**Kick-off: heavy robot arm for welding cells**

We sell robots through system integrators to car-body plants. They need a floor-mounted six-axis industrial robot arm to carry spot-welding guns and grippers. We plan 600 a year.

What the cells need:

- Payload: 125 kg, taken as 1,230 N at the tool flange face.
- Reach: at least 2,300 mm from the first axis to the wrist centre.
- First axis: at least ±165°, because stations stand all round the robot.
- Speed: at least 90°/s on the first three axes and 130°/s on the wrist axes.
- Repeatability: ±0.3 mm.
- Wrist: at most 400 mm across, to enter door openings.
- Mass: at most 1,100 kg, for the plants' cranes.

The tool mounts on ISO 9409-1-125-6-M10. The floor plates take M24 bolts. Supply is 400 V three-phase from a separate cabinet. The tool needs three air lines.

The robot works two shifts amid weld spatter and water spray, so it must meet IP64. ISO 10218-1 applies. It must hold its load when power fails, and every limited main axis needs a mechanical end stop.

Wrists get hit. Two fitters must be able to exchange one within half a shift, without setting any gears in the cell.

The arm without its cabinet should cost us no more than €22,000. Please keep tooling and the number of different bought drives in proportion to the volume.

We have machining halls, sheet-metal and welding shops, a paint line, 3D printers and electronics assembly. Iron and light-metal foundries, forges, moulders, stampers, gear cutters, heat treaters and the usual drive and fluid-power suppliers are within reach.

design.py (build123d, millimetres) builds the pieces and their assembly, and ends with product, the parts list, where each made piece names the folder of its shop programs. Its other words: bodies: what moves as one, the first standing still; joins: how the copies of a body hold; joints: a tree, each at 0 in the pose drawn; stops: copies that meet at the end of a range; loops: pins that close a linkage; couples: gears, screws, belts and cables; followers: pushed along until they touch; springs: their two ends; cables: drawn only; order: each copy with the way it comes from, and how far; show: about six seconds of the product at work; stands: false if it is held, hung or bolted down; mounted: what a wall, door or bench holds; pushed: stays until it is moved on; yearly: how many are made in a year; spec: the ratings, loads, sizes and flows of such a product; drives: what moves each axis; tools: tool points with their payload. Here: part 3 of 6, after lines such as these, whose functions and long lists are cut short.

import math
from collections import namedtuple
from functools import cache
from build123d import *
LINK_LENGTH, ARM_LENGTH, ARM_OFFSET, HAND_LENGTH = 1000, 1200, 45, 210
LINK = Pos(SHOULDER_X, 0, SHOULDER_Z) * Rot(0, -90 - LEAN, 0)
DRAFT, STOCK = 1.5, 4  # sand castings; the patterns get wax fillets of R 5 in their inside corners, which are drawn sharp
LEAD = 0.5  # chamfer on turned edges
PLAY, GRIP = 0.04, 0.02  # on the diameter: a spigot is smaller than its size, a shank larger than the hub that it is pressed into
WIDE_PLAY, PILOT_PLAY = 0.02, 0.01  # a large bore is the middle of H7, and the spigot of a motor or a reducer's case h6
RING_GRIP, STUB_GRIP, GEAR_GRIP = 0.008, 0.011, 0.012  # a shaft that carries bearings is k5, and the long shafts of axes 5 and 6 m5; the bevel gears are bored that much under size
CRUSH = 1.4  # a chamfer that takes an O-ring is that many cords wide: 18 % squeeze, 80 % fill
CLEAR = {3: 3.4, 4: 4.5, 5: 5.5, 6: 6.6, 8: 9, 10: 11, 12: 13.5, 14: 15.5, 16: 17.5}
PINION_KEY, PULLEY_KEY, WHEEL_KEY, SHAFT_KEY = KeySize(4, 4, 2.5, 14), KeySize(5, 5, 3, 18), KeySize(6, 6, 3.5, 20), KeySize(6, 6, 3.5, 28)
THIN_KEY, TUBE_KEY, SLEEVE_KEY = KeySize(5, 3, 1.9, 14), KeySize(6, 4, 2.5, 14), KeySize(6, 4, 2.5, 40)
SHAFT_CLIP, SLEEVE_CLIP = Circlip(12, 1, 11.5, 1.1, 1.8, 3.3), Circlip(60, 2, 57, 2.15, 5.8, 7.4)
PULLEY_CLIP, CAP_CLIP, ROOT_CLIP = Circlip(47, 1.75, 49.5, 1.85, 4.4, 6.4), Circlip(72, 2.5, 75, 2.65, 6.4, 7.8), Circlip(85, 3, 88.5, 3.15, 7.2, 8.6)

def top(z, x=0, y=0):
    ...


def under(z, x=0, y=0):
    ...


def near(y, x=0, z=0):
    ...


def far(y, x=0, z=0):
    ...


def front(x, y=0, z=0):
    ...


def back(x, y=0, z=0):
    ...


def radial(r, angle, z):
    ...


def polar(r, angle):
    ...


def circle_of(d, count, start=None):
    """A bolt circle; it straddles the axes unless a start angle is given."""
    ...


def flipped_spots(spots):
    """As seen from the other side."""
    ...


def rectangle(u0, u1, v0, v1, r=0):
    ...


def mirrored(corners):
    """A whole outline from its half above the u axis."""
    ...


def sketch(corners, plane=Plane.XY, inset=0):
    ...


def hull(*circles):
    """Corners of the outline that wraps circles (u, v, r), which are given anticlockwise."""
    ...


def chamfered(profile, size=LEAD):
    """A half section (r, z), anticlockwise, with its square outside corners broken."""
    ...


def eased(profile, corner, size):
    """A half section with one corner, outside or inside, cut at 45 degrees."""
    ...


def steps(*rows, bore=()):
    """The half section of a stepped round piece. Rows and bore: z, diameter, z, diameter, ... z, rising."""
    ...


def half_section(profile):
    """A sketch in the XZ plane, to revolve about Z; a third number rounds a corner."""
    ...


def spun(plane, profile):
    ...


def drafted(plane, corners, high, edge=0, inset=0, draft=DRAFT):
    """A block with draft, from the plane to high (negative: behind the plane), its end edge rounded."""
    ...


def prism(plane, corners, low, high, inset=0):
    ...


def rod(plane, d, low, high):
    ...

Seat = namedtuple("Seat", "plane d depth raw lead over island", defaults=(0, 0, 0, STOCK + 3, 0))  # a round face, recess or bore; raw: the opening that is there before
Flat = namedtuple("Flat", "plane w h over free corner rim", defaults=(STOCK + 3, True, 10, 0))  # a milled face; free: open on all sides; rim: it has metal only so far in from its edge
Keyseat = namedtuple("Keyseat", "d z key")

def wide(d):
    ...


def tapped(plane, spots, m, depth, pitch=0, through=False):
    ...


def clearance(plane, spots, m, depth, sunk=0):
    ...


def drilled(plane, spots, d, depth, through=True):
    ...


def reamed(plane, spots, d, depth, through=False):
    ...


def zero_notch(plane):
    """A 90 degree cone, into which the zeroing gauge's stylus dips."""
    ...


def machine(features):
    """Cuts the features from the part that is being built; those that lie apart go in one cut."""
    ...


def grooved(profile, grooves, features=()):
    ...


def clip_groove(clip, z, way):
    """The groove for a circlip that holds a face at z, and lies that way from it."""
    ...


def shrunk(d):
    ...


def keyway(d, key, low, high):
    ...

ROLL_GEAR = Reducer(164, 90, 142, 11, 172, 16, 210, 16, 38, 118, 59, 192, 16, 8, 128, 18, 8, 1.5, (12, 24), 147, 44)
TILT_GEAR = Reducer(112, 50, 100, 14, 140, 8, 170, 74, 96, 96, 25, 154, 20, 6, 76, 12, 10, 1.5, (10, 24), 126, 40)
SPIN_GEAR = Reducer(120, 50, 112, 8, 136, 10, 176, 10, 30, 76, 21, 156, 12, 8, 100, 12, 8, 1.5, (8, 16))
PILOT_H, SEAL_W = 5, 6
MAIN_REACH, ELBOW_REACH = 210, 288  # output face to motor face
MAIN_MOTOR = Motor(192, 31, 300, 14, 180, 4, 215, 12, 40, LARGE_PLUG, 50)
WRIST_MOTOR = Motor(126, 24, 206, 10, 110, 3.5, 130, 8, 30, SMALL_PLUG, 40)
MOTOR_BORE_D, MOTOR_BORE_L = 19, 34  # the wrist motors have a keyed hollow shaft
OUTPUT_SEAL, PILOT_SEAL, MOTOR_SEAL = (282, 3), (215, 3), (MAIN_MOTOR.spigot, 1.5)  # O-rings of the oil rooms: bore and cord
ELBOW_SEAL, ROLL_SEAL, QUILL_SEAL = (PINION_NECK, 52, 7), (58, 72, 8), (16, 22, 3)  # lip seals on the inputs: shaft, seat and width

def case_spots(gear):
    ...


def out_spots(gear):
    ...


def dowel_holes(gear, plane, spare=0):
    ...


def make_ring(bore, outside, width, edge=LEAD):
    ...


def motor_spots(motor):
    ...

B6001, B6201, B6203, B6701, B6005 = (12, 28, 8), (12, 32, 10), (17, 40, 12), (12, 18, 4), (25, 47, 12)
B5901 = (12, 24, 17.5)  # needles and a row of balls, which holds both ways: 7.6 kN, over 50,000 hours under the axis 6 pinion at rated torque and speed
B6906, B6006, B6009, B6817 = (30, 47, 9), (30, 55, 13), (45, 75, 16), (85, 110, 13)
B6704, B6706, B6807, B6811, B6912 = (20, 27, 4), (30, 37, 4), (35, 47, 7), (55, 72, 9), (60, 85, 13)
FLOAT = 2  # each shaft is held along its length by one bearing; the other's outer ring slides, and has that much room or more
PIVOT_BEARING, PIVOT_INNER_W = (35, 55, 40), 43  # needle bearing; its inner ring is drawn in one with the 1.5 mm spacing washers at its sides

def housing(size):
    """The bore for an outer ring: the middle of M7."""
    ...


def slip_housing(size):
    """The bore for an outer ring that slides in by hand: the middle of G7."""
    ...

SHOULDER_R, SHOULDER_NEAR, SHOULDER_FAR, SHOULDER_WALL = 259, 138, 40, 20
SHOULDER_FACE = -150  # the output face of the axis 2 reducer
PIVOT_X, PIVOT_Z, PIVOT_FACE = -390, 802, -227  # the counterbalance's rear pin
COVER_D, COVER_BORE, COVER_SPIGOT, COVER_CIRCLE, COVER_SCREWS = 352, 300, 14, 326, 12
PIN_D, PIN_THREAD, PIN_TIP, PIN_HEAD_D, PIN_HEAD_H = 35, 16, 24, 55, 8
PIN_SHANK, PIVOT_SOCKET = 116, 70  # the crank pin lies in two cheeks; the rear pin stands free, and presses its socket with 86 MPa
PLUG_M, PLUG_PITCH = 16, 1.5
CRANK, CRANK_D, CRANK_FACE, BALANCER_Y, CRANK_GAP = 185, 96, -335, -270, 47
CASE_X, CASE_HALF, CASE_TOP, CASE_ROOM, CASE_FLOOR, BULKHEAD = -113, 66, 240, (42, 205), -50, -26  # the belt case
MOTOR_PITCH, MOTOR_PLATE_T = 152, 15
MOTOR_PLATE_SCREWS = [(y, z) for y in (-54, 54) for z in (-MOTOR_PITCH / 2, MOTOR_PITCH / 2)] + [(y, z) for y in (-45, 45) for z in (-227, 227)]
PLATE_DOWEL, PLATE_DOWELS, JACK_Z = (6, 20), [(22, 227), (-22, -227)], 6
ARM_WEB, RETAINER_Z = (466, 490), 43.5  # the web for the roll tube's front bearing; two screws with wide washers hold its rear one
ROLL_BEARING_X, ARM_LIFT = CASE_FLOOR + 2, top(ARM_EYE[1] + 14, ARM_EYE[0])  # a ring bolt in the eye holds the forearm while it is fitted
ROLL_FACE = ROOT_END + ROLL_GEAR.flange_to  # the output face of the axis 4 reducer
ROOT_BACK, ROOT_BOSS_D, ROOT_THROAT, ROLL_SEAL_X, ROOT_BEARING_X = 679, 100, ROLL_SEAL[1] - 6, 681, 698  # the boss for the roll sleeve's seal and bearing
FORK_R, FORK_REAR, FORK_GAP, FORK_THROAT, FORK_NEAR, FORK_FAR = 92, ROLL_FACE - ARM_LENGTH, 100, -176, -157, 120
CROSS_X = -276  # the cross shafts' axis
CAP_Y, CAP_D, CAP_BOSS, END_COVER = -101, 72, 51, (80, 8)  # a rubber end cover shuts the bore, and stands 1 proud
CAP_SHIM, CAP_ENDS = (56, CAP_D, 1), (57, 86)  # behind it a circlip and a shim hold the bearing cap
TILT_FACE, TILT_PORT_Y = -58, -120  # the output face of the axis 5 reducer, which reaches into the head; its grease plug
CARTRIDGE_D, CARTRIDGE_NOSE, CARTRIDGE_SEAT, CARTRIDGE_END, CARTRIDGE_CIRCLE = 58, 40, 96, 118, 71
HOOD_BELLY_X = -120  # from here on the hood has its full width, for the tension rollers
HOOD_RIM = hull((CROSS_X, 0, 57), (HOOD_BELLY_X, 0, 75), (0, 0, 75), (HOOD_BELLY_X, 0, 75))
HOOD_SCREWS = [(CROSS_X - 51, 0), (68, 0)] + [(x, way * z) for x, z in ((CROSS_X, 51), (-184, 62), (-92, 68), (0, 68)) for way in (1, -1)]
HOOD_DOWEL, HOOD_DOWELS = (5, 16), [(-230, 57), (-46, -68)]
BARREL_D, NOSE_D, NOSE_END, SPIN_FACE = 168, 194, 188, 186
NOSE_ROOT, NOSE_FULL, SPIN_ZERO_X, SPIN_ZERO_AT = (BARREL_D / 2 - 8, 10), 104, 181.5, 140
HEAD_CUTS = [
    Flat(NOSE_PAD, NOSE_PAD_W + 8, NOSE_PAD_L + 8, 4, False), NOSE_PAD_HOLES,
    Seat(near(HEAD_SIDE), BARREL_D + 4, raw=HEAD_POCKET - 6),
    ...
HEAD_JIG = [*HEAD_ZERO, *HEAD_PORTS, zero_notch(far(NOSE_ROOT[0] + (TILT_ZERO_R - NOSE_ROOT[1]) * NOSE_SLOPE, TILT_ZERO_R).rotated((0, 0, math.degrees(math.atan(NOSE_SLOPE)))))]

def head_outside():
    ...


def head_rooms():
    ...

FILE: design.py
def make_swivel_head():
    with BuildPart() as head:
        add(head_outside())
        add(head_rooms(), mode=Mode.SUBTRACT)
        machine(HEAD_CUTS + HEAD_JIG)
    return head.part


# ================================================================ drive train of the wrist
Bevel = namedtuple("Bevel", "module teeth face nose shoulder back hub")  # mitre gears; nose, shoulder and back are measured from the apex
SMALL_BEVEL, LARGE_BEVEL = Bevel(1.5, 30, 7, 18, 25, 33, 36), Bevel(2, 34, 11, 28, 39, 52, 46)
SMALL_KEY, LARGE_KEY, WHEEL_KEY_Y, BACKLASH = 25.5, 43, -40, 0.16
PINION_BORE, WHEEL_BORE, GENERATOR_BORE, PULLEY_BORE, MOTOR_SEAT_D = 12, 20, 19, 14, 22
QUILL_COLLAR, TILT_SHAFT_D, MOTOR_STUB_D = 30, 22, 26  # bright bar, left as drawn
CROSS_D, QUILL_D, QUILL_BORE, CROSS_STEP = QUILL_SEAL[0], B6005[0], 17, 12  # at peak torque the cross shaft gives 0.06 at its wheel and 0.13 in the quill
PULLEY_TEETH, BELT_PITCH, BELT_W, BELT_T, GROOVE_W, GROOVE_DEPTH = 26, 8, 20, 2.6, 5.5, 3.6  # HTD 8M; the belts are drawn without their teeth
PULLEY_D = round(PULLEY_TEETH * BELT_PITCH / math.pi - 1.37, 2)
PULLEY_W, PULLEY_RIM_D, PULLEY_RIM_T = 23, 71, 1.5
QUILL_PULLEY_Y, CROSS_PULLEY_Y, CROSS_PULLEY_W, HOOD_BEARING_Y, CROSS_NEAR, GENERATOR_Y = 122, 147, 21, 175, -74, -116
WRIST_BELT_YS = (CROSS_PULLEY_Y + (CROSS_PULLEY_W - BELT_W) / 2, QUILL_PULLEY_Y + PULLEY_RIM_T)
MOTOR_X = CASE_X - MOTOR_PLATE_T
TILT_PULLEY_X, ROLL_PULLEY_X, TILT_BEARING_X = -88.5, -86, -82
MOTOR_PULLEY_ZS = (42, 16)  # of axes 4 and 5, from the motors' flanges
APEX = ARM_LENGTH + CROSS_X
ROLL_TUBE_X, ROLL_SEAT_D, TILT_SEAT_D = TILT_BEARING_X + B6906[2], B6009[0], B6006[0]

# Three greased involute splines, one inside the other, couple the forearm's shafts to the wrist. They meet one after the other, the outermost first, and slide as the arm warms.
# At peak torque their flanks bear 17 MPa at most. The neck behind each lets the hob run out.
Spline = namedtuple("Spline", "teeth mouth end")  # the sleeve begins at the mouth, and the shaft ends inside it
SPLINE_M, SPLINE_PLAY, SPLINE_NECK, SPLINE_LEAD, CHIP_ROOM = 0.8, 0.06, 12, 1, 4
ROLL_SPLINE, TILT_SPLINE, SPIN_SPLINE = Spline(54, 660, 684), Spline(35, 700, 720), Spline(18, 735, 753)


def spline_tip(spline):
    return round(SPLINE_M * (spline.teeth + 2), 1)


def spline_bore(spline):
    return round(SPLINE_M * (spline.teeth - 1), 1)


def hob_neck(spline):
    return spline_tip(spline), round(SPLINE_M * (spline.teeth - 2.75), 1), spline.mouth - SPLINE_NECK / 2, SPLINE_NECK


def chip_groove(spline):
    return spline_bore(spline), spline_tip(spline) + 1, spline.end + FLOAT - CHIP_ROOM / 2, CHIP_ROOM


def coned(profile, corner, run):
    """A half section in which a step too small for a shoulder is a lead-in cone."""
    return [(r, z + run * ((r, z) == corner)) for r, z in profile]


def spline_shaft(spline, *rows, bore):
    """The half section of a shaft that ends in a spline."""
    tip = spline_tip(spline)
    profile = coned(steps(*rows, tip, spline.end, bore=(*bore, spline.end)), (tip / 2, rows[-1]), 2 * (abs(rows[-2] - tip) < 1))
    return chamfered(eased(profile, (tip / 2, spline.end), SPLINE_LEAD), 0.3)


def spline_sleeve(spline, *rows, bore):
    """The half section of a sleeve that begins with a spline."""
    hole = spline_bore(spline)
    profile = coned(steps(spline.mouth, *rows, bore=(spline.mouth, hole, *bore)), (hole / 2, bore[0]), -2 * (abs(bore[1] - hole) < 1))
    return chamfered(eased(profile, (hole / 2, spline.mouth), SPLINE_LEAD), 0.3)


def spline_flanks(spline, sleeve):
    """Foot, pitch point and tip of each flank of a shaft's teeth, or of the room for them in a sleeve, anticlockwise."""
    pitch, flanks = SPLINE_M * spline.teeth / 2, []
    base, thick = pitch * math.cos(math.radians(20)), math.pi * SPLINE_M / 2 - SPLINE_PLAY * (not sleeve)
    radii = [pitch + k * SPLINE_M for k in ((-0.55, 0.3, 1.2) if sleeve else (-1.25, 0, 1.05))]
    halves = [math.degrees(thick / 2 / pitch + involute(base, pitch) - involute(base, r)) for r in radii]
    for k in range(spline.teeth):
        flanks += [[polar(r, 360 * k / spline.teeth + side * half) for r, half in zip(radii, halves)][::-side] for side in (-1, 1)]
    return flanks


def involute(base, radius):
    angle = math.acos(min(base / radius, 1))
    return math.tan(angle) - angle


def splined(spline, sleeve, profile, grooves, features):
    flanks, length = spline_flanks(spline, sleeve), spline.end - spline.mouth
    with BuildPart() as piece:
        add(grooved(profile, grooves, features))
        with BuildSketch(top(spline.mouth)):
            if not sleeve:
                Circle(spline_tip(spline))
            with BuildLine():
                for flank, following in zip(flanks, flanks[1:] + flanks[:1]):
                    ThreePointArc(*flank)
                    Line(flank[-1], following[0])
            make_face(mode=Mode.ADD if sleeve else Mode.SUBTRACT)
        extrude(amount=length, mode=Mode.SUBTRACT)
    return piece.part


# The forearm's tubes are held along their length at the belts; their front bearings float
FRONT_BEARING_X, TUBE_BEARING_X, TILT_TUBE_X, TILT_TUBE_BORE = ARM_WEB[0] + 4, ROLL_SPLINE.end - 8, -107.5, 22
ROLL_TUBE = spline_shaft(ROLL_SPLINE, ROLL_TUBE_X, ROLL_SEAT_D + RING_GRIP, ROLL_BEARING_X + B6009[2], 48, FRONT_BEARING_X, ROLL_SEAT_D + RING_GRIP, FRONT_BEARING_X + B6009[2],
                         bore=(ROLL_TUBE_X, 36, TUBE_BEARING_X - FLOAT, slip_housing(B6706)))
ROLL_TUBE_KEYS = [Keyseat(ROLL_SEAT_D, -62, TUBE_KEY)]
TILT_TUBE = spline_shaft(TILT_SPLINE, TILT_TUBE_X, TILT_SEAT_D + STUB_GRIP, ROLL_TUBE_X, 32, TUBE_BEARING_X, B6706[0] + STUB_GRIP, TUBE_BEARING_X + B6706[2], bore=(TILT_TUBE_X, TILT_TUBE_BORE))
TILT_TUBE_KEYS = [Keyseat(TILT_SEAT_D, TILT_TUBE_X + 10, TUBE_KEY)]
# The axis 6 shaft is in two halves. A ball bearing in a rubber ring goes in on their joint and steadies it in the tilt tube; together they whirl above 4,400 rpm, and run at 3,000.
SPIN_D, SPIN_END, STUB_D, STUB_DEPTH, STUB_PIN = 20, 380, B6701[0] + STUB_GRIP, 30, 4
STEADY_X, STEADY_LIP = SPIN_END + 3, 1.5
SPIN_SHAFT = chamfered(steps(MOTOR_X - 32, MOTOR_BORE_D - PLAY, MOTOR_X + 4, SPIN_D, SPIN_END, bore=(MOTOR_X - 32, 0, SPIN_END - STUB_DEPTH, STUB_D - GRIP, SPIN_END)), 0.3)  # it slides in the motor
SPIN_SHAFT_KEYS = [Keyseat(MOTOR_BORE_D, MOTOR_X - 16, SHAFT_KEY)]
SPIN_STUB = spline_shaft(SPIN_SPLINE, SPIN_END - STUB_DEPTH, STUB_D, STEADY_X + B6701[2], 13.8, STEADY_X + B6701[2] + 4, SPIN_D, SPIN_SPLINE.mouth - SPLINE_NECK, bore=(SPIN_END - STUB_DEPTH, 0))

# Each sleeve of the wrist runs in two bearings. The wave generator of axis 4 is pressed against the roll sleeve's collar and held by a circlip;
# its thrust, 830 N at peak torque, goes either way through the 6912 into the root. The other two sleeves are held at their bevel pinions.
SLEEVE_D, SLEEVE_BORE, ROLL_HUB, ROLL_HUB_D, SLEEVE_MARGIN = B6912[0], 48, (738, 782), 76, 6.5
CUP_BEARING_X, TILT_SLEEVE_BEARING_X, TILT_SLEEVE_END, SPIN_COLLAR_END = ROLL_FACE - ROLL_GEAR.hub, TILT_SPLINE.mouth + 2, APEX - 34, 765
STUB_BEARING_X, ROLL_SLEEVE_END = TILT_SLEEVE_END - B5901[2], CUP_BEARING_X + B6811[2] + 1
ROLL_SLEEVE = spline_sleeve(ROLL_SPLINE, ROLL_SEAL[0], ROOT_BEARING_X - SLEEVE_MARGIN, SLEEVE_D + RING_GRIP, ROOT_BEARING_X + B6912[2], 67, ROLL_HUB[0], SLEEVE_D + RING_GRIP, ROLL_HUB[1] + SLEEVE_MARGIN, SLEEVE_D - 1,
                            CUP_BEARING_X, B6811[0] + RING_GRIP, ROLL_SLEEVE_END, bore=(ROLL_SPLINE.end, slip_housing(B6807), TILT_SPLINE.end, SLEEVE_BORE, ROLL_SLEEVE_END))
ROLL_SLEEVE_CLIPS, ROLL_SLEEVE_KEYS = [(ROOT_BEARING_X, -1), (ROLL_HUB[1], 1)], [Keyseat(SLEEVE_D, sum(ROLL_HUB) / 2, SLEEVE_KEY)]
TILT_SLEEVE = spline_sleeve(TILT_SPLINE, B6807[0] + STUB_GRIP, TILT_SLEEVE_BEARING_X + B6807[2], 37, ROLL_FACE + PILOT_H - B6006[2], TILT_SEAT_D + STUB_GRIP, TILT_SLEEVE_END,
                            bore=(TILT_SPLINE.end + FLOAT, slip_housing(B6704), SPIN_COLLAR_END + 3, TILT_TUBE_BORE, STUB_BEARING_X, housing(B5901), TILT_SLEEVE_END))
TILT_SLEEVE_KEYS = [Keyseat(TILT_SEAT_D, APEX - LARGE_KEY, THIN_KEY)]
SPIN_SLEEVE = spline_sleeve(SPIN_SPLINE, B6704[0] + STUB_GRIP, SPIN_SPLINE.mouth + B6704[2], 22, SPIN_COLLAR_END, SPIN_D, STUB_BEARING_X - 4, 15, STUB_BEARING_X, PINION_BORE + STUB_GRIP, APEX - SMALL_BEVEL.nose,
                            bore=(SPIN_SPLINE.end + FLOAT + 1, 0, APEX - SMALL_BEVEL.nose))
SPIN_SLEEVE_KEYS = [Keyseat(PINION_BORE, APEX - SMALL_KEY, PINION_KEY)]
STUB_PIN_HOLE = drilled(radial(SPIN_D / 2, 0, SPIN_END - STUB_DEPTH / 2), [(0, 0)], STUB_PIN, SPIN_D)
TILT_LID_Y, TILT_LID_T = TILT_FACE - TILT_GEAR.length, 11
# The tilt shaft is held along its length in the hood, and its bearing in the lid floats. The cross shaft's bearing in the hood floats, and a wave spring on it keeps the shaft on the bearing cap.
LID_BEARING_Y, CROSS_END = TILT_LID_Y - 1 - B6001[2], HOOD_BEARING_Y + B6201[2]
BELT_END = (CROSS_STEP, CROSS_D, CROSS_PULLEY_Y, PULLEY_BORE + RING_GRIP, HOOD_BEARING_Y - 0.5, B6201[0] + RING_GRIP)  # of both axis 5 shafts
CROSS_SHAFT = chamfered(steps(CROSS_NEAR, B6203[0] + RING_GRIP, CROSS_NEAR + B6203[2], WHEEL_BORE + RING_GRIP, *BELT_END, CROSS_END), 0.3)
CROSS_SHAFT_KEYS = [Keyseat(WHEEL_BORE, WHEEL_KEY_Y, WHEEL_KEY), Keyseat(PULLEY_BORE, CROSS_PULLEY_Y + CROSS_PULLEY_W / 2 + 1, PULLEY_KEY)]
TILT_SHAFT = chamfered(steps(LID_BEARING_Y, B6001[0] + RING_GRIP, LID_BEARING_Y + B6001[2], 16, TILT_LID_Y + 2, GENERATOR_BORE + RING_GRIP, GENERATOR_Y, TILT_SHAFT_D, *BELT_END, CROSS_END + 2.2), 0.3)
TILT_SHAFT_GROOVE = clip_groove(SHAFT_CLIP, CROSS_END, 1)
TILT_SHAFT_KEYS = [Keyseat(GENERATOR_BORE, GENERATOR_Y - 18, SHAFT_KEY), CROSS_SHAFT_KEYS[1]]
QUILL_BEARINGS, QUILL_END = (CARTRIDGE_NOSE, CARTRIDGE_END - B6005[2]), QUILL_PULLEY_Y + PULLEY_W
QUILL_SEAL_Y = QUILL_END - QUILL_SEAL[2] - 0.5  # the seal keeps the bevel gears' grease from the belts
QUILL = chamfered(steps(SMALL_BEVEL.nose, QUILL_D + RING_GRIP, CARTRIDGE_NOSE + B6005[2], QUILL_COLLAR, QUILL_BEARINGS[1], QUILL_D + RING_GRIP, QUILL_END, bore=(SMALL_BEVEL.nose, QUILL_BORE, QUILL_SEAL_Y, QUILL_SEAL[1], QUILL_END)), 0.3)
QUILL_KEYS = [Keyseat(QUILL_D, SMALL_BEVEL.back - TUBE_KEY.length / 2, TUBE_KEY), Keyseat(QUILL_D, QUILL_PULLEY_Y + 9, TUBE_KEY)]
CARTRIDGE = chamfered(steps(CARTRIDGE_NOSE, CARTRIDGE_D - PLAY, CARTRIDGE_SEAT, B6817[0] + RING_GRIP, CARTRIDGE_END, bore=(CARTRIDGE_NOSE, housing(B6005), CARTRIDGE_NOSE + B6005[2], 42, QUILL_BEARINGS[1], housing(B6005), CARTRIDGE_END)))
CARTRIDGE_HOLES = [clearance(top(CARTRIDGE_END), circle_of(CARTRIDGE_CIRCLE, 6), 5, CARTRIDGE_END - CARTRIDGE_SEAT, 6)]
# The cap slides into the fork and over its bearing by hand, and is drawn by its M8 thread. The shim behind it is picked to set the large bevel gears' backlash.
BEARING_CAP = chamfered(steps(CAP_ENDS[0], CAP_D - PILOT_PLAY, CAP_ENDS[1], bore=(CAP_ENDS[0], slip_housing(B6203), -CROSS_NEAR, 32, 2 - CROSS_NEAR, 0, CAP_ENDS[1])))
CAP_THREAD = tapped(top(CAP_ENDS[1]), [(0, 0)], 8, CAP_ENDS[1] + CROSS_NEAR - 2, through=True)
TILT_LID = chamfered(steps(-2, TILT_GEAR.cup + 0.1 - PLAY, 0, TILT_GEAR.flange_d, TILT_LID_T, 112, TILT_LID_T + 3, bore=(-2, 118, 1, slip_housing(B6001), 1 + B6001[2] + FLOAT, 0, TILT_LID_T + 3)))
TILT_LID_HOLES = [clearance(top(TILT_LID_T), case_spots(TILT_GEAR), TILT_GEAR.case_m, TILT_LID_T, 5)]
# The tool flange follows ISO 9409-1-125-6-M10: 160 h8 outside, an 80 H7 recess, six M10 and a 10 H7 pin hole on 125. Its skirt has the notch of axis 6.
TOOL_CIRCLE, TOOL_SPIGOT, TOOL_RECESS, TOOL_RECESS_DEPTH, SKIRT_D, SKIRT_X = 125, 160, 80, 8, 150, SPIN_FACE - 8
TOOL_FLANGE = chamfered(steps(SKIRT_X, SKIRT_D, NOSE_END + 3, 200, HAND_LENGTH - 5, TOOL_SPIGOT, HAND_LENGTH,
                              bore=(SKIRT_X, SPIN_GEAR.out_d + 1, SPIN_FACE, SPIN_GEAR.pilot_d, SPIN_FACE + 6, 0, HAND_LENGTH - TOOL_RECESS_DEPTH, TOOL_RECESS, HAND_LENGTH)))
TOOL_FLANGE_HOLES = [clearance(top(HAND_LENGTH), out_spots(SPIN_GEAR), SPIN_GEAR.out_m, HAND_LENGTH - SPIN_FACE, 9),
                     tapped(top(HAND_LENGTH), circle_of(TOOL_CIRCLE, 6), 10, 16), reamed(top(HAND_LENGTH), [(TOOL_CIRCLE / 2, 0)], 10, 12),
                     dowel_holes(SPIN_GEAR, under(SPIN_FACE)), zero_notch(radial(SKIRT_D / 2, SPIN_ZERO_AT, SPIN_ZERO_X))]

# No belt climbs a rim: each slides on over open ends. A motor belt is guided by one rim on each of its pulleys, a wrist belt by the two on its tension roller.
Pulley = namedtuple("Pulley", "profile bands bore key")  # bands: from where to where the teeth run, the open end last


def rimmed(bore, key, *nose):
    """nose: from where, and how wide, a hub stands out behind the rim, to bear on a ball bearing's inner ring."""
    return Pulley(chamfered(steps(*nose, 0, PULLEY_RIM_D, PULLEY_RIM_T, PULLEY_D, PULLEY_W, bore=((*nose, 0)[0], shrunk(bore), PULLEY_W)), 0.3), [(PULLEY_RIM_T, PULLEY_W)], bore, key)


QUILL_PULLEY, TILT_PULLEY, MOTOR_PULLEY = rimmed(QUILL_D, TUBE_KEY, CARTRIDGE_END - QUILL_PULLEY_Y, 31.5), rimmed(TILT_SEAT_D, TUBE_KEY, TILT_PULLEY_X - TILT_BEARING_X, 35), rimmed(MOTOR_SEAT_D, WHEEL_KEY)
CROSS_PULLEY = Pulley(chamfered(steps(0, PULLEY_D, CROSS_PULLEY_W, bore=(0, shrunk(PULLEY_BORE), CROSS_PULLEY_W)), 0.3), [(0, CROSS_PULLEY_W)], PULLEY_BORE, PULLEY_KEY)
ROLL_PULLEY_L = ROLL_BEARING_X - ROLL_PULLEY_X
ROLL_PULLEY = Pulley(chamfered(steps(0, PULLEY_D, 22.5, PULLEY_RIM_D, 24, 54, ROLL_PULLEY_L, bore=(0, housing(B6906), ROLL_TUBE_X - ROLL_PULLEY_X, shrunk(ROLL_SEAT_D), ROLL_PULLEY_L)), 0.3), [(22.5, 0)], ROLL_SEAT_D, TUBE_KEY)
ROLL_PULLEY_GROOVE = clip_groove(PULLEY_CLIP, TILT_BEARING_X - ROLL_PULLEY_X, -1)
# A steel stub in each belt motor carries the pulley, in the one place or the other: 62 MPa of bending at its shank under the axis 4 belt
MOTOR_STUB = chamfered(steps(-32, MOTOR_BORE_D + GRIP, 2, MOTOR_STUB_D, MOTOR_PULLEY_ZS[1], MOTOR_SEAT_D + RING_GRIP, MOTOR_PULLEY_ZS[0] + PULLEY_W), 0.3)
MOTOR_STUB_KEYS = [Keyseat(MOTOR_BORE_D, -16, SHAFT_KEY), *[Keyseat(MOTOR_SEAT_D, z + PULLEY_W / 2, WHEEL_KEY) for z in MOTOR_PULLEY_ZS]]


def turned(profile, features=()):
    with BuildPart() as piece:
        revolve(half_section(profile), Axis.Z)
        machine(features)
    return piece.part


def toothed(pulley, *grooves):
    with BuildPart() as piece:
        add(grooved(pulley.profile, grooves))
        for closed, opened in pulley.bands:
            with BuildSketch(Plane.XY.offset(closed)):
                with PolarLocations(PULLEY_D / 2, PULLEY_TEETH):
                    SlotOverall(2 * GROOVE_DEPTH, GROOVE_W)
            extrude(amount=opened - closed, mode=Mode.SUBTRACT)
        add(keyway(pulley.bore, pulley.key, -PULLEY_W, ROLL_PULLEY_L + 1), mode=Mode.SUBTRACT)
    return piece.part


def make_roll_tube():
    return splined(ROLL_SPLINE, False, ROLL_TUBE, [hob_neck(ROLL_SPLINE)], ROLL_TUBE_KEYS)


def make_tilt_tube():
    return splined(TILT_SPLINE, False, TILT_TUBE, [hob_neck(TILT_SPLINE)], TILT_TUBE_KEYS)


def make_spin_shaft():
    return turned(SPIN_SHAFT, [*SPIN_SHAFT_KEYS, STUB_PIN_HOLE])


def make_spin_stub():
    return splined(SPIN_SPLINE, False, SPIN_STUB, [hob_neck(SPIN_SPLINE)], [STUB_PIN_HOLE])


def make_roll_sleeve():
    return splined(ROLL_SPLINE, True, ROLL_SLEEVE, [clip_groove(SLEEVE_CLIP, *at) for at in ROLL_SLEEVE_CLIPS], ROLL_SLEEVE_KEYS)


def make_tilt_sleeve():
    return splined(TILT_SPLINE, True, TILT_SLEEVE, [chip_groove(TILT_SPLINE)], TILT_SLEEVE_KEYS)


def make_spin_sleeve():
    return splined(SPIN_SPLINE, True, SPIN_SLEEVE, [chip_groove(SPIN_SPLINE)], SPIN_SLEEVE_KEYS)


def make_cross_shaft():
    return turned(CROSS_SHAFT, CROSS_SHAFT_KEYS)


def make_tilt_shaft():
    return grooved(TILT_SHAFT, [TILT_SHAFT_GROOVE], TILT_SHAFT_KEYS)


def make_quill():
    return turned(QUILL, QUILL_KEYS)


def make_bearing_cartridge():
    return turned(CARTRIDGE, CARTRIDGE_HOLES)


def make_bearing_cap():
    return turned(BEARING_CAP, [CAP_THREAD])


def make_end_cover():
    d, width = END_COVER
    return turned(chamfered(steps(0, d + 0.3, width, bore=(0, d - 5, width - 2, 0, width)), 0.8))


def make_wave_spring():
    """Three waves with a gap, drawn 0.3 higher than the room that it sits in."""
    swing, (bore, outside, t) = (HOOD_PLAY + 0.3 - WAVE_SPRING[2]) / 2, WAVE_SPRING
    with BuildPart() as spring:
        loft([sketch(rectangle(bore / 2, outside / 2, -t / 2, t / 2), near(0, 0, HOOD_PLAY / 2 + swing * math.sin(math.radians(3 * a)))).rotate(Axis.Z, a) for a in range(10, 351, 10)])
    return spring.part


def make_tilt_lid():
    return turned(TILT_LID, TILT_LID_HOLES)


def make_tool_flange():
    return turned(TOOL_FLANGE, TOOL_FLANGE_HOLES)


def make_cross_pulley():
    return toothed(CROSS_PULLEY)


def make_quill_pulley():
    return toothed(QUILL_PULLEY)


def make_tilt_pulley():
    return toothed(TILT_PULLEY)


def make_roll_pulley():
    return toothed(ROLL_PULLEY, ROLL_PULLEY_GROOVE)


def make_motor_pulley():
    return toothed(MOTOR_PULLEY)


def make_motor_stub():
    return turned(MOTOR_STUB, MOTOR_STUB_KEYS)


def make_steady_ring():
    """A rubber ring round the steady bearing, a little tight on it and in the tube."""
    return turned(chamfered(steps(-STEADY_LIP, TILT_TUBE_BORE + 0.3, B6701[2] + STEADY_LIP, bore=(-STEADY_LIP, B6701[1] - 1.5, 0, B6701[1] - 0.2, B6701[2], B6701[1] - 1.5, B6701[2] + STEADY_LIP)), 0.3))


def make_bevel(gear, bore, key, wheel, recess=0):
    """The apex is the origin. A pinion has a tooth over its keyway, a wheel a gap."""
    m, r = gear.module, gear.module * gear.teeth / 2
    cone = r * math.sqrt(2)  # also the pitch radius on the back cone
    inner, base = 1 - gear.face / cone, cone * math.cos(math.radians(20))

    def flank(rise, way):
        turn = way * ((math.pi * m - BACKLASH) / 4 / cone + involute(base, cone) - involute(base, cone + rise)) * math.sqrt(2)
        reach = r + rise / math.sqrt(2)
        return Vector(reach, reach * math.tan(turn), r - rise / math.sqrt(2))

    rises = [k * m for k in (-1.5, -0.6, 0, 0.5, 1)]
    outer = [flank(rise, 1) for rise in rises] + [flank(rise, -1) for rise in rises[::-1]]
    tooth = Solid.make_loft([Wire.make_polygon([p * size for p in outer]) for size in (inner + 0.002, 0.998)], ruled=True)
    root = (r - 1.25 * m / math.sqrt(2), r + 1.25 * m / math.sqrt(2))
    heart, hole = [(recess / 2, gear.nose + 6), (recess / 2, gear.nose)] if recess else [], (bore - GEAR_GRIP) / 2
    with BuildPart() as bevel:
        revolve(half_section([(hole, gear.nose + 6 * bool(recess)), *heart, (root[0] * inner - 0.6, gear.nose), (root[0] * inner, root[1] * inner), root, (2 * r - gear.shoulder, gear.shoulder),
                              (gear.hub / 2, gear.shoulder), (gear.hub / 2, gear.back), (hole + LEAD, gear.back), (hole, gear.back - LEAD)]), Axis.Z)
        with PolarLocations(0, gear.teeth, 180 / gear.teeth * wheel):
            add(tooth)
        add(keyway(bore, key, 0, gear.back + 1), mode=Mode.SUBTRACT)
    return bevel.part


# A spacer between each bevel gear and its bearing takes the gear's thrust, 230 N at most, and is picked to set the backlash: bore, outside, width
SPACERS = {"Stub spacer": (PINION_BORE, 15, APEX - SMALL_BEVEL.back - TILT_SLEEVE_END), "Tube spacer": (B6006[0], 37, APEX - LARGE_BEVEL.back - ROLL_FACE - PILOT_H),
           "Quill spacer": (QUILL_D, 31, CARTRIDGE_NOSE - SMALL_BEVEL.back), "Cross spacer": (WHEEL_BORE, 24, -CROSS_NEAR - B6203[2] - LARGE_BEVEL.back),
           "Pulley spacer": (MOTOR_SEAT_D, 28, MOTOR_PULLEY_ZS[0] - MOTOR_PULLEY_ZS[1]),  # sets the axis 4 motor's pulley out to its belt
           "Belt spacer": (PULLEY_BORE, 18, HOOD_BEARING_Y - CROSS_PULLEY_Y - CROSS_PULLEY_W)}  # between a cross pulley and the hood's bearing


def make_spacer(name):
    bore, outside, width = SPACERS[name]
    return make_ring(bore + PLAY, outside, width, 0.1)


def make_belt(centres):
    with BuildPart() as belt:
        with BuildSketch():
            with Locations((centres / 2, 0)):
                SlotCenterToCenter(centres, PULLEY_D + 2 * BELT_T)
                SlotCenterToCenter(centres, PULLEY_D, mode=Mode.SUBTRACT)
        extrude(amount=BELT_W)
    return belt.part


ROLLER_TEETH, ROLLER_THROW, ROLLER_FOOT, ROLLER_FOOT_D, ROLLER_RIM_D, ROLLER_RIM_T, ROLLER_GRIP = 22, 8, 2.25, 16, 61, 1, 15
ROLLER_D, ROLLER_W, ROLLER_LIFT = round(ROLLER_TEETH * BELT_PITCH / math.pi - 1.37, 2), BELT_W + 2.5, WRIST_BELT_YS[0] - WRIST_BELT_YS[1]


def make_tension_roller():
    """A toothed idler with two rims. Turned on its screw by a hexagon key, it pushes the belt out by up to twice the throw, and takes up 1.9 mm of it or more. Its bearing is not drawn"""
    wheel = top(ROLLER_FOOT, 0, -ROLLER_THROW)
    with BuildPart() as roller:
        add([rod(top(0), ROLLER_FOOT_D, 0, ROLLER_FOOT), spun(wheel, steps(0, ROLLER_RIM_D, ROLLER_RIM_T, ROLLER_D, ROLLER_W - ROLLER_RIM_T, ROLLER_RIM_D, ROLLER_W))])
        with BuildSketch(wheel.offset(ROLLER_RIM_T)):
            with PolarLocations(ROLLER_D / 2, ROLLER_TEETH):
                SlotOverall(2 * GROOVE_DEPTH, GROOVE_W)
        extrude(amount=ROLLER_W - 2 * ROLLER_RIM_T, mode=Mode.SUBTRACT)
        with BuildSketch(top(ROLLER_FOOT + ROLLER_W, 0, -2 * ROLLER_THROW)):
            RegularPolygon(6 / 2, 6, major_radius=False)
        extrude(amount=-6, mode=Mode.SUBTRACT)
        machine([clearance(top(ROLLER_FOOT + ROLLER_W), [(0, 0)], 6, ROLLER_FOOT + ROLLER_W, ROLLER_FOOT + ROLLER_W - ROLLER_GRIP)])
    return roller.part


# ================================================================ covers and plates of the drives
# The hood goes on over the slack axis 5 belt, and its bearings go in from outside. Only then, with both shafts borne at both ends, is the roller put in through the window and set.
HOOD_H, HOOD_ROOM, HOOD_RIM_T, HOOD_WALL, HOOD_STOCK = 68, 52, 8, 6, 3
HOOD = hull((CROSS_X, 0, 46), (HOOD_BELLY_X, 0, 62), (0, 0, 62), (HOOD_BELLY_X, 0, 62))

HOOD_SEAT, HOOD_PLAY, HOOD_LIP_D = HOOD_BEARING_Y - FORK_FAR, FORK_FAR + HOOD_H - CROSS_END, 27
WAVE_SPRING, HOOD_RING = (25, B6201[1] - 0.6, 0.4), (26, B6201[1] - 0.2, HOOD_PLAY - 0.1)  # between the bearings and the cover: bore, outside, thickness
HOOD_WINDOW, HOOD_COVER_T = (-106, 108, 72), 3  # middle, length and width
HOOD_COVER_SCREWS = [(x, way * z) for x, z in ((CROSS_X, 26), (-168, 38), (HOOD_WINDOW[0], 44), (-44, 38), (0, 26)) for way in (1, -1)]
HOOD_BOLTS = clearance(under(0), flipped_spots(HOOD_SCREWS), 5, HOOD_RIM_T)
HOOD_CUTS = [Flat(under(0, -125), 440, 170), reamed(under(0), flipped_spots(HOOD_DOWELS), HOOD_DOWEL[0], HOOD_RIM_T, True), HOOD_BOLTS,
             Flat(top(HOOD_H, -130), 396, 130, HOOD_STOCK + 1), Flat(top(HOOD_ROOM - 1, HOOD_WINDOW[0]), *HOOD_WINDOW[1:], HOOD_H - HOOD_ROOM + 1.5, False),
             Seat(top(HOOD_H, CROSS_X), slip_housing(B6201), HOOD_H - HOOD_ROOM + 1, lead=LEAD, over=0.5), Seat(top(HOOD_H), slip_housing(B6201), HOOD_H - HOOD_SEAT, lead=LEAD, over=0.5),
             Seat(top(HOOD_SEAT), HOOD_LIP_D, HOOD_SEAT - HOOD_ROOM + 1, over=0.5), tapped(top(HOOD_H), HOOD_COVER_SCREWS, 6, 11)]
Sheet = namedtuple("Sheet", "corners t holes")
HOOD_COVER = Sheet(hull((CROSS_X, 0, 39), (HOOD_BELLY_X, 0, 55), (0, 0, 55), (HOOD_BELLY_X, 0, 55)), HOOD_COVER_T, [clearance(top(HOOD_COVER_T), HOOD_COVER_SCREWS, 6, HOOD_COVER_T)])


def hood_outside():
    with BuildPart() as hood:
        add(drafted(top(-3), HOOD_RIM, HOOD_RIM_T + 3, 1.5))
        add(drafted(top(0), HOOD, HOOD_H + HOOD_STOCK, 8))
    return hood.part


def hood_rooms():
    return [drafted(top(-3), HOOD, HOOD_ROOM + 3, 3, HOOD_WALL - 0.3)]


def make_belt_hood():
    with BuildPart() as hood:
        add(hood_outside())
        add(hood_rooms(), mode=Mode.SUBTRACT)
        machine(HOOD_CUTS)
    return hood.part


def make_hood_cover():
    return milled(*HOOD_COVER)


MOTOR_PLATE = rectangle(-CASE_HALF + 1, CASE_HALF - 1, -CASE_TOP + 1, CASE_TOP - 1, 8)
# Each outer motor is screwed through slots to a steel slide in a pocket under the plate. It goes in 3 short of its place, and a jack screw draws it out, up to 1 beyond;
MOTOR_ROW, BELT_SLACK, BELT_TAKE_UP = (MOTOR_PITCH, -MOTOR_PITCH), 3, 1
SLIDE_SIDE, SLIDE_T, SLIDE_BORE, SLIDE_TRAVEL = 111, 10, PULLEY_RIM_D + 5, BELT_SLACK + BELT_TAKE_UP
SLIDE_FLOOR, SLIDE_ROW = JACK_Z + SLIDE_T / 2, [v - math.copysign(BELT_SLACK - BELT_TAKE_UP, v) / 2 for v in MOTOR_ROW]
MOTOR_PLATE_CUTS = [Seat(top(MOTOR_PLATE_T), wide(WRIST_MOTOR.spigot), MOTOR_PLATE_T + 0.5, lead=1, over=1), tapped(top(MOTOR_PLATE_T), motor_spots(WRIST_MOTOR), WRIST_MOTOR.screw, MOTOR_PLATE_T, through=True),
                    *[Seat(top(MOTOR_PLATE_T, 0, row), WRIST_MOTOR.spigot + SLIDE_TRAVEL, MOTOR_PLATE_T + 0.5, over=1) for row in SLIDE_ROW],
                    *[Flat(top(SLIDE_FLOOR - 0.5, u, v + row), CLEAR[8], CLEAR[8] + SLIDE_TRAVEL, MOTOR_PLATE_T - SLIDE_FLOOR + 1, False, 4) for row in SLIDE_ROW for u, v in motor_spots(WRIST_MOTOR)],
                    *[Flat(under(SLIDE_FLOOR, 0, row), SLIDE_SIDE + 1, SLIDE_SIDE + SLIDE_TRAVEL + 1, SLIDE_FLOOR + 0.5, False, 8) for row in SLIDE_ROW],
                    reamed(top(MOTOR_PLATE_T), PLATE_DOWELS, PLATE_DOWEL[0], MOTOR_PLATE_T, True), clearance(top(MOTOR_PLATE_T), MOTOR_PLATE_SCREWS, 8, MOTOR_PLATE_T, 6)]
JACK_HOLES = [clearance(end, [(0, 0)], 6, 31) for end in (far(CASE_TOP - 1, 0, JACK_Z), near(1 - CASE_TOP, 0, JACK_Z))]
MOTOR_SLIDE = Sheet(rectangle(-SLIDE_SIDE / 2, SLIDE_SIDE / 2, -SLIDE_SIDE / 2, SLIDE_SIDE / 2, 9), SLIDE_T,
                    [drilled(top(SLIDE_T), [(0, 0)], SLIDE_BORE, SLIDE_T), tapped(top(SLIDE_T), motor_spots(WRIST_MOTOR), WRIST_MOTOR.screw, SLIDE_T, through=True),
                     tapped(far(SLIDE_SIDE / 2, 0, SLIDE_T / 2), [(0, 0)], 6, (SLIDE_SIDE - SLIDE_BORE) / 2, through=True)])


def milled(corners, high, features, plane=Plane.XY):
    with BuildPart() as piece:
        extrude(sketch(corners, plane), high)
        machine(features)
    return piece.part


def make_motor_plate():
    return milled(MOTOR_PLATE, MOTOR_PLATE_T, MOTOR_PLATE_CUTS + JACK_HOLES)


def make_motor_slide():
    return milled(*MOTOR_SLIDE)


SHOULDER_MOTOR_Y = SHOULDER_FACE + MAIN_REACH
COVER_T = SHOULDER_MOTOR_Y - SHOULDER_FAR - 4  # the flange of the axis 2 motor
COVER_CUTS = [Seat(under(-COVER_SPIGOT), COVER_BORE + 10, raw=MAIN_MOTOR.spigot - 8),
              Seat(under(0), COVER_D + 10, over=COVER_SPIGOT + STOCK + 1, island=COVER_BORE - PILOT_PLAY),
              Seat(top(COVER_T), COVER_D + 10, raw=MAIN_MOTOR.spigot - 8),
              Seat(top(COVER_T), wide(MAIN_MOTOR.spigot), COVER_T + COVER_SPIGOT + 0.5, MAIN_MOTOR.spigot - 8, CRUSH * MOTOR_SEAL[1]),
              tapped(top(COVER_T), motor_spots(MAIN_MOTOR), MAIN_MOTOR.screw, 19),  # blind: the oil room lies behind
              clearance(top(COVER_T), circle_of(COVER_CIRCLE, COVER_SCREWS), 8, COVER_T)]


def cover_casting():
    low, high, bore = -COVER_SPIGOT - 3, COVER_T + 3, MAIN_MOTOR.spigot / 2 - STOCK
    return spun(top(0), [(bore - 1, -3), (bore - 0.5, low), (COVER_BORE / 2 + 2, low), (COVER_BORE / 2 + 3, -3), (COVER_D / 2 - 1, -3), (COVER_D / 2 - 1.6, high), (bore, high)])


def make_motor_flange():
    with BuildPart() as flange:
        add(cover_casting())
        machine(COVER_CUTS)
    return flange.part


# ================================================================ counterbalance: the origin is the rear pin, x runs along the rod
# Nitrogen at 100 bar, then oil to 110 bar with the link arm upright; 130 bar and 27 kN at the end of the 229 mm stroke; the relief opens at 180 bar.
CRANK_PIN = (LINK * Pos(0, BALANCER_Y, CRANK)).position
PIVOT = Vector(PIVOT_X, BALANCER_Y, PIVOT_Z)
SPAN = (CRANK_PIN - PIVOT).length
BALANCER = Pos(PIVOT) * Rot(0, math.degrees(math.atan2(PIVOT.Z - CRANK_PIN.Z, CRANK_PIN.X - PIVOT.X)), 0)
BORE_D, BARREL_OD, ROD_D, ROD_THREAD, EYE_W, EYE_R, EYE_END = 63, 83, 36, 24, 84, 58, 92
BLOCK_X, BLOCK_T, BLOCK_HALF, TOWER_HALF, TOWER_TOP, SOCKET_DEPTH = 374, 60, 51, 28, 176, 8
BLOCK_FRONT, OIL_X, FLASK_Z = BLOCK_X + BLOCK_T, 394, 135
ROD_L, PISTON_L, ROD_EYE_SHANK, ROD_EYE_R, ROD_SPIGOT_D, ROD_SPIGOT_L, ROD_TIP = 390, 50, 70, 40, 25, 14, 28
PISTON_X = SPAN - ROD_EYE_SHANK - ROD_L - PISTON_L
GLAND_CIRCLE, GLAND_T, GLAND_COLLAR = 82, 14, 62
EYE_BORE, BELLOWS_NECK = PIVOT_BEARING[1] - 0.045, GLAND_COLLAR - 2  # R7 for the needle bearings; the bellows is stretched on
BELLOWS_CRESTS, BELLOWS_PITCH, CUFF_Z, CUFF_D, COLLAR_CLIP_D, CLIP_W = (53, 54, 54, 52, 47, 41), 16, 124, ROD_D + 10, GLAND_COLLAR + 4, 9
VALVE_ZS, GUARD_ZS = (80, 116, 152), (108, 150)
HOOP_W, HOOP_T, HOOP_BEND, HOOP_FOOT = 30, 5, 10, 62

REAR_EYE = mirrored([(EYE_END + SOCKET_DEPTH, EYE_W / 2, 0), (42, EYE_W / 2, 11), (19, EYE_R, 24), (-EYE_R, EYE_R, EYE_R - 1)])
REAR_EYE_CUTS = [Seat(top(EYE_W), EYE_BORE, EYE_W + 0.5, lead=1, over=1), Seat(front(EYE_END, 0, EYE_W / 2), 130, over=SOCKET_DEPTH + 1, island=BORE_D - 0.1),
                 tapped(far(EYE_W / 2, HOOP_FOOT, EYE_W / 2), [(0, 0)], 8, 16)]
# The barrel is centred in the manifold by a turned spigot, and honed after welding. The piston's seal passes the ports in the wider bore without touching, and enters by a 20 degree cone.
BARREL_SPIGOT, BARREL_END, PORT_BORE = 80, BLOCK_X + 10, 67
BARREL = [(BARREL_OD / 2 - 1, EYE_END), (BARREL_OD / 2, EYE_END + 1), (BARREL_OD / 2, BLOCK_X), ((BARREL_SPIGOT - PLAY) / 2, BLOCK_X), ((BARREL_SPIGOT - PLAY) / 2, BARREL_END - 1), ((BARREL_SPIGOT - PLAY) / 2 - 1, BARREL_END),
          (BORE_D / 2 + 1.5, BARREL_END), (BORE_D / 2, BARREL_END - 4), (BORE_D / 2, EYE_END + 1), (BORE_D / 2 + 1, EYE_END)]
BARREL_VENT = [drilled(radial(BARREL_OD / 2, -90, EYE_END + 12), [(0, 0)], 4, 11)]
BLOCK = [(-BLOCK_HALF, -BLOCK_HALF, 24), (BLOCK_HALF, -BLOCK_HALF, 24), (BLOCK_HALF, BLOCK_HALF, 11), (TOWER_HALF, BLOCK_HALF, 11),
         (TOWER_HALF, TOWER_TOP, 6), (-TOWER_HALF, TOWER_TOP, 6), (-TOWER_HALF, BLOCK_HALF, 11), (-BLOCK_HALF, BLOCK_HALF, 11)]
OIL_Z = OIL_X - BLOCK_X
BLOCK_PORTS = [back(-BLOCK_HALF, 0, OIL_Z), *[back(-TOWER_HALF, v, OIL_Z) for v in VALVE_ZS]]
BLOCK_CUTS = [Seat(top(BLOCK_T), PORT_BORE + PLAY, BLOCK_T + 0.5, lead=1, over=1), tapped(top(BLOCK_T), circle_of(GLAND_CIRCLE, 6, 0), 8, 19),
              tapped(top(BLOCK_T), [(0, v) for v in GUARD_ZS], 8, 14), Seat(under(0), BARREL_SPIGOT, BARREL_END - BLOCK_X + 0.5, PORT_BORE, 1, 1)]
BLOCK_JIG = [drilled(far(TOWER_TOP, 0, OIL_Z), [(0, 0)], 13, TOWER_TOP - 28), drilled(back(-BLOCK_HALF, 0, OIL_Z), [(0, 0)], 8, 24), *[drilled(port, [(0, 0)], 8, TOWER_HALF) for port in BLOCK_PORTS[1:]],
             tapped(far(TOWER_TOP, 0, OIL_Z), [(0, 0)], PLUG_M, 15, PLUG_PITCH), *[tapped(port, [(0, 0)], PLUG_M, 13, PLUG_PITCH) for port in BLOCK_PORTS], tapped(under(0, 0, FLASK_Z), [(0, 0)], 22, 16, 1.5)]
# O-rings seal only what stands still. Piston and rod run in two guide bands each, clear of the metal; the sliding seals are polyurethane, for 400 bar, in grooves to ISO 7425-1 and ISO 5597.
BORE_SEAL, SPIGOT_SEAL = (60, 3.5), (21, 2.5)  # O-rings: bore and cord
SEAL_GROOVE_W, SEAL_GROOVE, GUIDE_W, GUIDE_T, GUIDE_GAP = 4.7, 2.85, 9.7, 1.5, 0.5
GLAND = chamfered(steps(-28, PORT_BORE, 0, 100, GLAND_T, GLAND_COLLAR, GLAND_T + 14, bore=(-28, ROD_D + GUIDE_GAP, GLAND_T + 14)), 1)
BORE_SEAL_GROOVE, ROD_SEAL_GROOVE, WIPER_GROOVE = (PORT_BORE, PORT_BORE - 2 * SEAL_GROOVE, -14, SEAL_GROOVE_W), (ROD_D, 44, -6, 6.3), (ROD_D, 44, 22, 5)  # mouth, floor, middle, width
ROD_GUIDE_GROOVES = [(ROD_D, ROD_D + 2 * GUIDE_T, z, GUIDE_W) for z in (-19, 8)]
GLAND_GROOVES = [BORE_SEAL_GROOVE, *ROD_GUIDE_GROOVES, ROD_SEAL_GROOVE, WIPER_GROOVE]
GLAND_HOLES = [clearance(top(GLAND_T), circle_of(GLAND_CIRCLE, 6, 0), 8, GLAND_T)]
PISTON = chamfered(steps(0, BORE_D - GUIDE_GAP, PISTON_L, bore=(0, ROD_THREAD, PISTON_L - ROD_SPIGOT_L - 1, ROD_SPIGOT_D, PISTON_L)), 1)
PISTON_SEAL_GROOVE, PISTON_GUIDE_GROOVES = (BORE_D, 52, 23.5, 4.2), [(BORE_D, BORE_D - 2 * GUIDE_T, z, GUIDE_W) for z in (9, 38)]
PISTON_GROOVES = [PISTON_SEAL_GROOVE, *PISTON_GUIDE_GROOVES]
RELIEF, RELIEF_L = 3, 4  # at the ends of threads: under size, and width
PISTON_ROD = chamfered(steps(-PISTON_L + 2, ROD_THREAD, -ROD_SPIGOT_L, ROD_SPIGOT_D - PLAY, 0, ROD_D, ROD_L, ROD_THREAD, ROD_L + ROD_TIP), 1)
ROD_GROOVES = [(ROD_THREAD, ROD_THREAD - RELIEF, z, RELIEF_L) for z in (-ROD_SPIGOT_L - RELIEF_L / 2, ROD_L + RELIEF_L / 2)]
SPIGOT_GROOVE = (ROD_SPIGOT_D, SPIGOT_SEAL[0], -ROD_SPIGOT_L / 2, 3.4)  # its O-ring keeps the oil out of the piston's thread
ROD_EYE = mirrored([(ROD_EYE_R, ROD_EYE_R, ROD_EYE_R - 1), (-23, ROD_EYE_R, 24), (-34, 21, 12), (-ROD_EYE_SHANK, 21, 3)])
ROD_EYE_CUTS = [Seat(top(PIVOT_BEARING[2]), EYE_BORE, PIVOT_BEARING[2] + 0.5, lead=1, over=1), tapped(back(-ROD_EYE_SHANK, 0, PIVOT_BEARING[2] / 2), [(0, 0)], ROD_THREAD, ROD_TIP + 3, 2)]
REAR_SHANK = 2 * PIVOT_INNER_W + PIVOT_SOCKET
CRANK_OILWAYS, REAR_OILWAYS = [CRANK_FACE - BALANCER_Y], [-PIVOT_INNER_W / 2, -1.5 * PIVOT_INNER_W]
HOOP = [(HOOP_FOOT - 14, EYE_W / 2), (EYE_END, EYE_W / 2), (EYE_END, 170), (140, 224), (366, 224), (BLOCK_FRONT, 186), (BLOCK_FRONT, GUARD_ZS[0] - 14)]


def make_rear_eye():
    return milled(REAR_EYE, EYE_W, REAR_EYE_CUTS)


def make_cylinder_barrel():
    return turned(BARREL, BARREL_VENT)


def make_manifold():
    return milled(BLOCK, BLOCK_T, BLOCK_CUTS + BLOCK_JIG)


def make_gland():
    return grooved(GLAND, GLAND_GROOVES, GLAND_HOLES)


def make_piston():
    return grooved(PISTON, PISTON_GROOVES)


def make_piston_rod():
    return grooved(PISTON_ROD, [*ROD_GROOVES, SPIGOT_GROOVE])


def make_rod_eye():
    return milled(ROD_EYE, PIVOT_BEARING[2], ROD_EYE_CUTS)


def pin_profile(shank, over=0):
    return chamfered(steps(-shank - PIN_TIP, PIN_THREAD, -shank, PIN_D - GRIP + over, 0, PIN_HEAD_D, PIN_HEAD_H), 1)


def pin_relief(shank):
    return PIN_THREAD, PIN_THREAD - RELIEF, -shank - RELIEF_L / 2, RELIEF_L


def pin_holes(oilways):
    """For a pin spanner, for the grease nipple, and from that to the middle of each bearing."""
    return [drilled(top(PIN_HEAD_H), circle_of(42, 2), 5, 5, False), tapped(top(PIN_HEAD_H), [(0, 0)], 8, 9, 1), drilled(top(PIN_HEAD_H), [(0, 0)], 6, PIN_HEAD_H + 3 - oilways[-1], False),
            *[drilled(radial(PIN_D / 2, 90, z), [(0, 0)], 3, PIN_D / 2, False) for z in oilways]]


def make_crank_pin():
    return grooved(pin_profile(PIN_SHANK), [pin_relief(PIN_SHANK)], pin_holes(CRANK_OILWAYS))


def make_rear_pin():
    return grooved(pin_profile(REAR_SHANK), [pin_relief(REAR_SHANK)], pin_holes(REAR_OILWAYS))


def strip(path, t, bend):
    """Corners of a bent strip, whose right-hand face follows the path."""
    right, left = [], []
    for k, point in enumerate(path):
        come = (Vector(point) - Vector(path[k - 1])).normalized() if k else None
        go = (Vector(path[k + 1]) - Vector(point)).normalized() if k < len(path) - 1 else come
        come = come or go
        turn = math.atan2(come.cross(go).Z, come.dot(go))
        other = Vector(point) + Vector(-come.Y - go.Y, come.X + go.X).normalized() * (t / math.cos(turn / 2))
        right.append((*point, bend + t * (turn > 0) if turn else 0))
        left.append((other.X, other.Y, bend + t * (turn < 0) if turn else 0))
    return right + left[::-1]


HOOP_HOLES = [clearance(far(EYE_W / 2 + HOOP_T, HOOP_FOOT, HOOP_W / 2), [(0, 0)], 8, HOOP_T), clearance(front(BLOCK_FRONT + HOOP_T, 0, HOOP_W / 2), [(v, 0) for v in GUARD_ZS], 8, HOOP_T)]


def make_guard_hoop():
    return milled(strip(HOOP, HOOP_T, HOOP_BEND), HOOP_W, HOOP_HOLES)


def make_accumulator():
    with BuildPart() as flask:
        revolve(half_section([(4, -13), (11, -13), (11, 0), (22, 0), (22, 18), (40, 20), (84, 42, 70), (84, 156), (85.5, 160, 3), (84, 164), (84, 244, 70), (34, 264), (14, 265), (14, 274), (0, 274), (0, 258), (32, 257), (77, 238, 64), (77, 48, 64), (36, 27), (4, 26)]), Axis.Z)
    return flask.part


def make_bellows():
    """Its folds are deep enough to stretch with the whole stroke."""
    start, neck = GLAND_T + 1, CUFF_Z - len(BELLOWS_CRESTS) * BELLOWS_PITCH
    crest = [(r, neck + BELLOWS_PITCH * (k + half / 2)) for k, tip in enumerate(BELLOWS_CRESTS) for half, r in ((0, 24 if k else COLLAR_CLIP_D / 2), (1, tip))]
    outer = [(COLLAR_CLIP_D / 2, start), *crest, (CUFF_D / 2, CUFF_Z)]
    inner = [(BELLOWS_NECK / 2, start), (BELLOWS_NECK / 2, neck), *[(r - 4, z + 0.5) for r, z in crest[1:]], (ROD_D / 2 + 0.1, CUFF_Z)]
    with BuildPart() as bellows:
        revolve(half_section(outer + inner[::-1]), Axis.Z)
    return bellows.part


def make_bellows_cuff():
    """The end of the bellows that goes with the rod."""
    end = SPAN - ROD_EYE_SHANK - BLOCK_FRONT - 1
    return turned(steps(CUFF_Z, CUFF_D, end, bore=(CUFF_Z, ROD_D - 1, end)))


def make_band_clip(d):
    """Drawn 0.2 into the rubber that it squeezes."""
    with BuildPart() as clip:
        add(make_ring(d - 0.4, d + 1.2, CLIP_W, 0.1))
        add(prism(top(0), rectangle(d / 2, d / 2 + 4, -5, 5, 1), 0, CLIP_W))
    return clip.part


def make_o_ring(bore, cord):
    with BuildPart() as ring:
        Torus((bore + cord) / 2, cord / 2)
    return ring.part


def make_piston_seal():
    floor, lip = PISTON_SEAL_GROOVE[1] / 2, BORE_D / 2 + 0.8
    return turned([(floor, -1.6), (lip - 1.5, -1.6), (lip, -0.5), (lip, 0.5), (lip - 1.5, 1.6), (floor, 1.6)])


def make_rod_seal():
    """A U-cup, open toward the oil."""
    lip, floor = ROD_D / 2, ROD_SEAL_GROOVE[1] / 2
    return turned([(lip - 0.3, -2.9), (lip + 1, -2.9), (lip + 2, 0.5), (floor - 1, -2.9), (floor + 0.3, -2.9), (floor - 0.2, 2.9), (lip + 0.2, 2.9)])


def make_wiper():
    lip, floor = ROD_D / 2, WIPER_GROOVE[1] / 2
    return turned([(lip + 0.5, -2.3), (floor + 0.1, -2.3), (floor + 0.1, 2.3), (lip + 2.3, 2.3), (lip + 2, 0), (lip + 0.8, 2.3), (lip - 0.4, 2.3)])


def make_guide_band(floor, running):
    return turned(steps(0.1 - GUIDE_W / 2, max(floor, running), GUIDE_W / 2 - 0.1, bore=(0.1 - GUIDE_W / 2, min(floor, running), GUIDE_W / 2 - 0.1)))
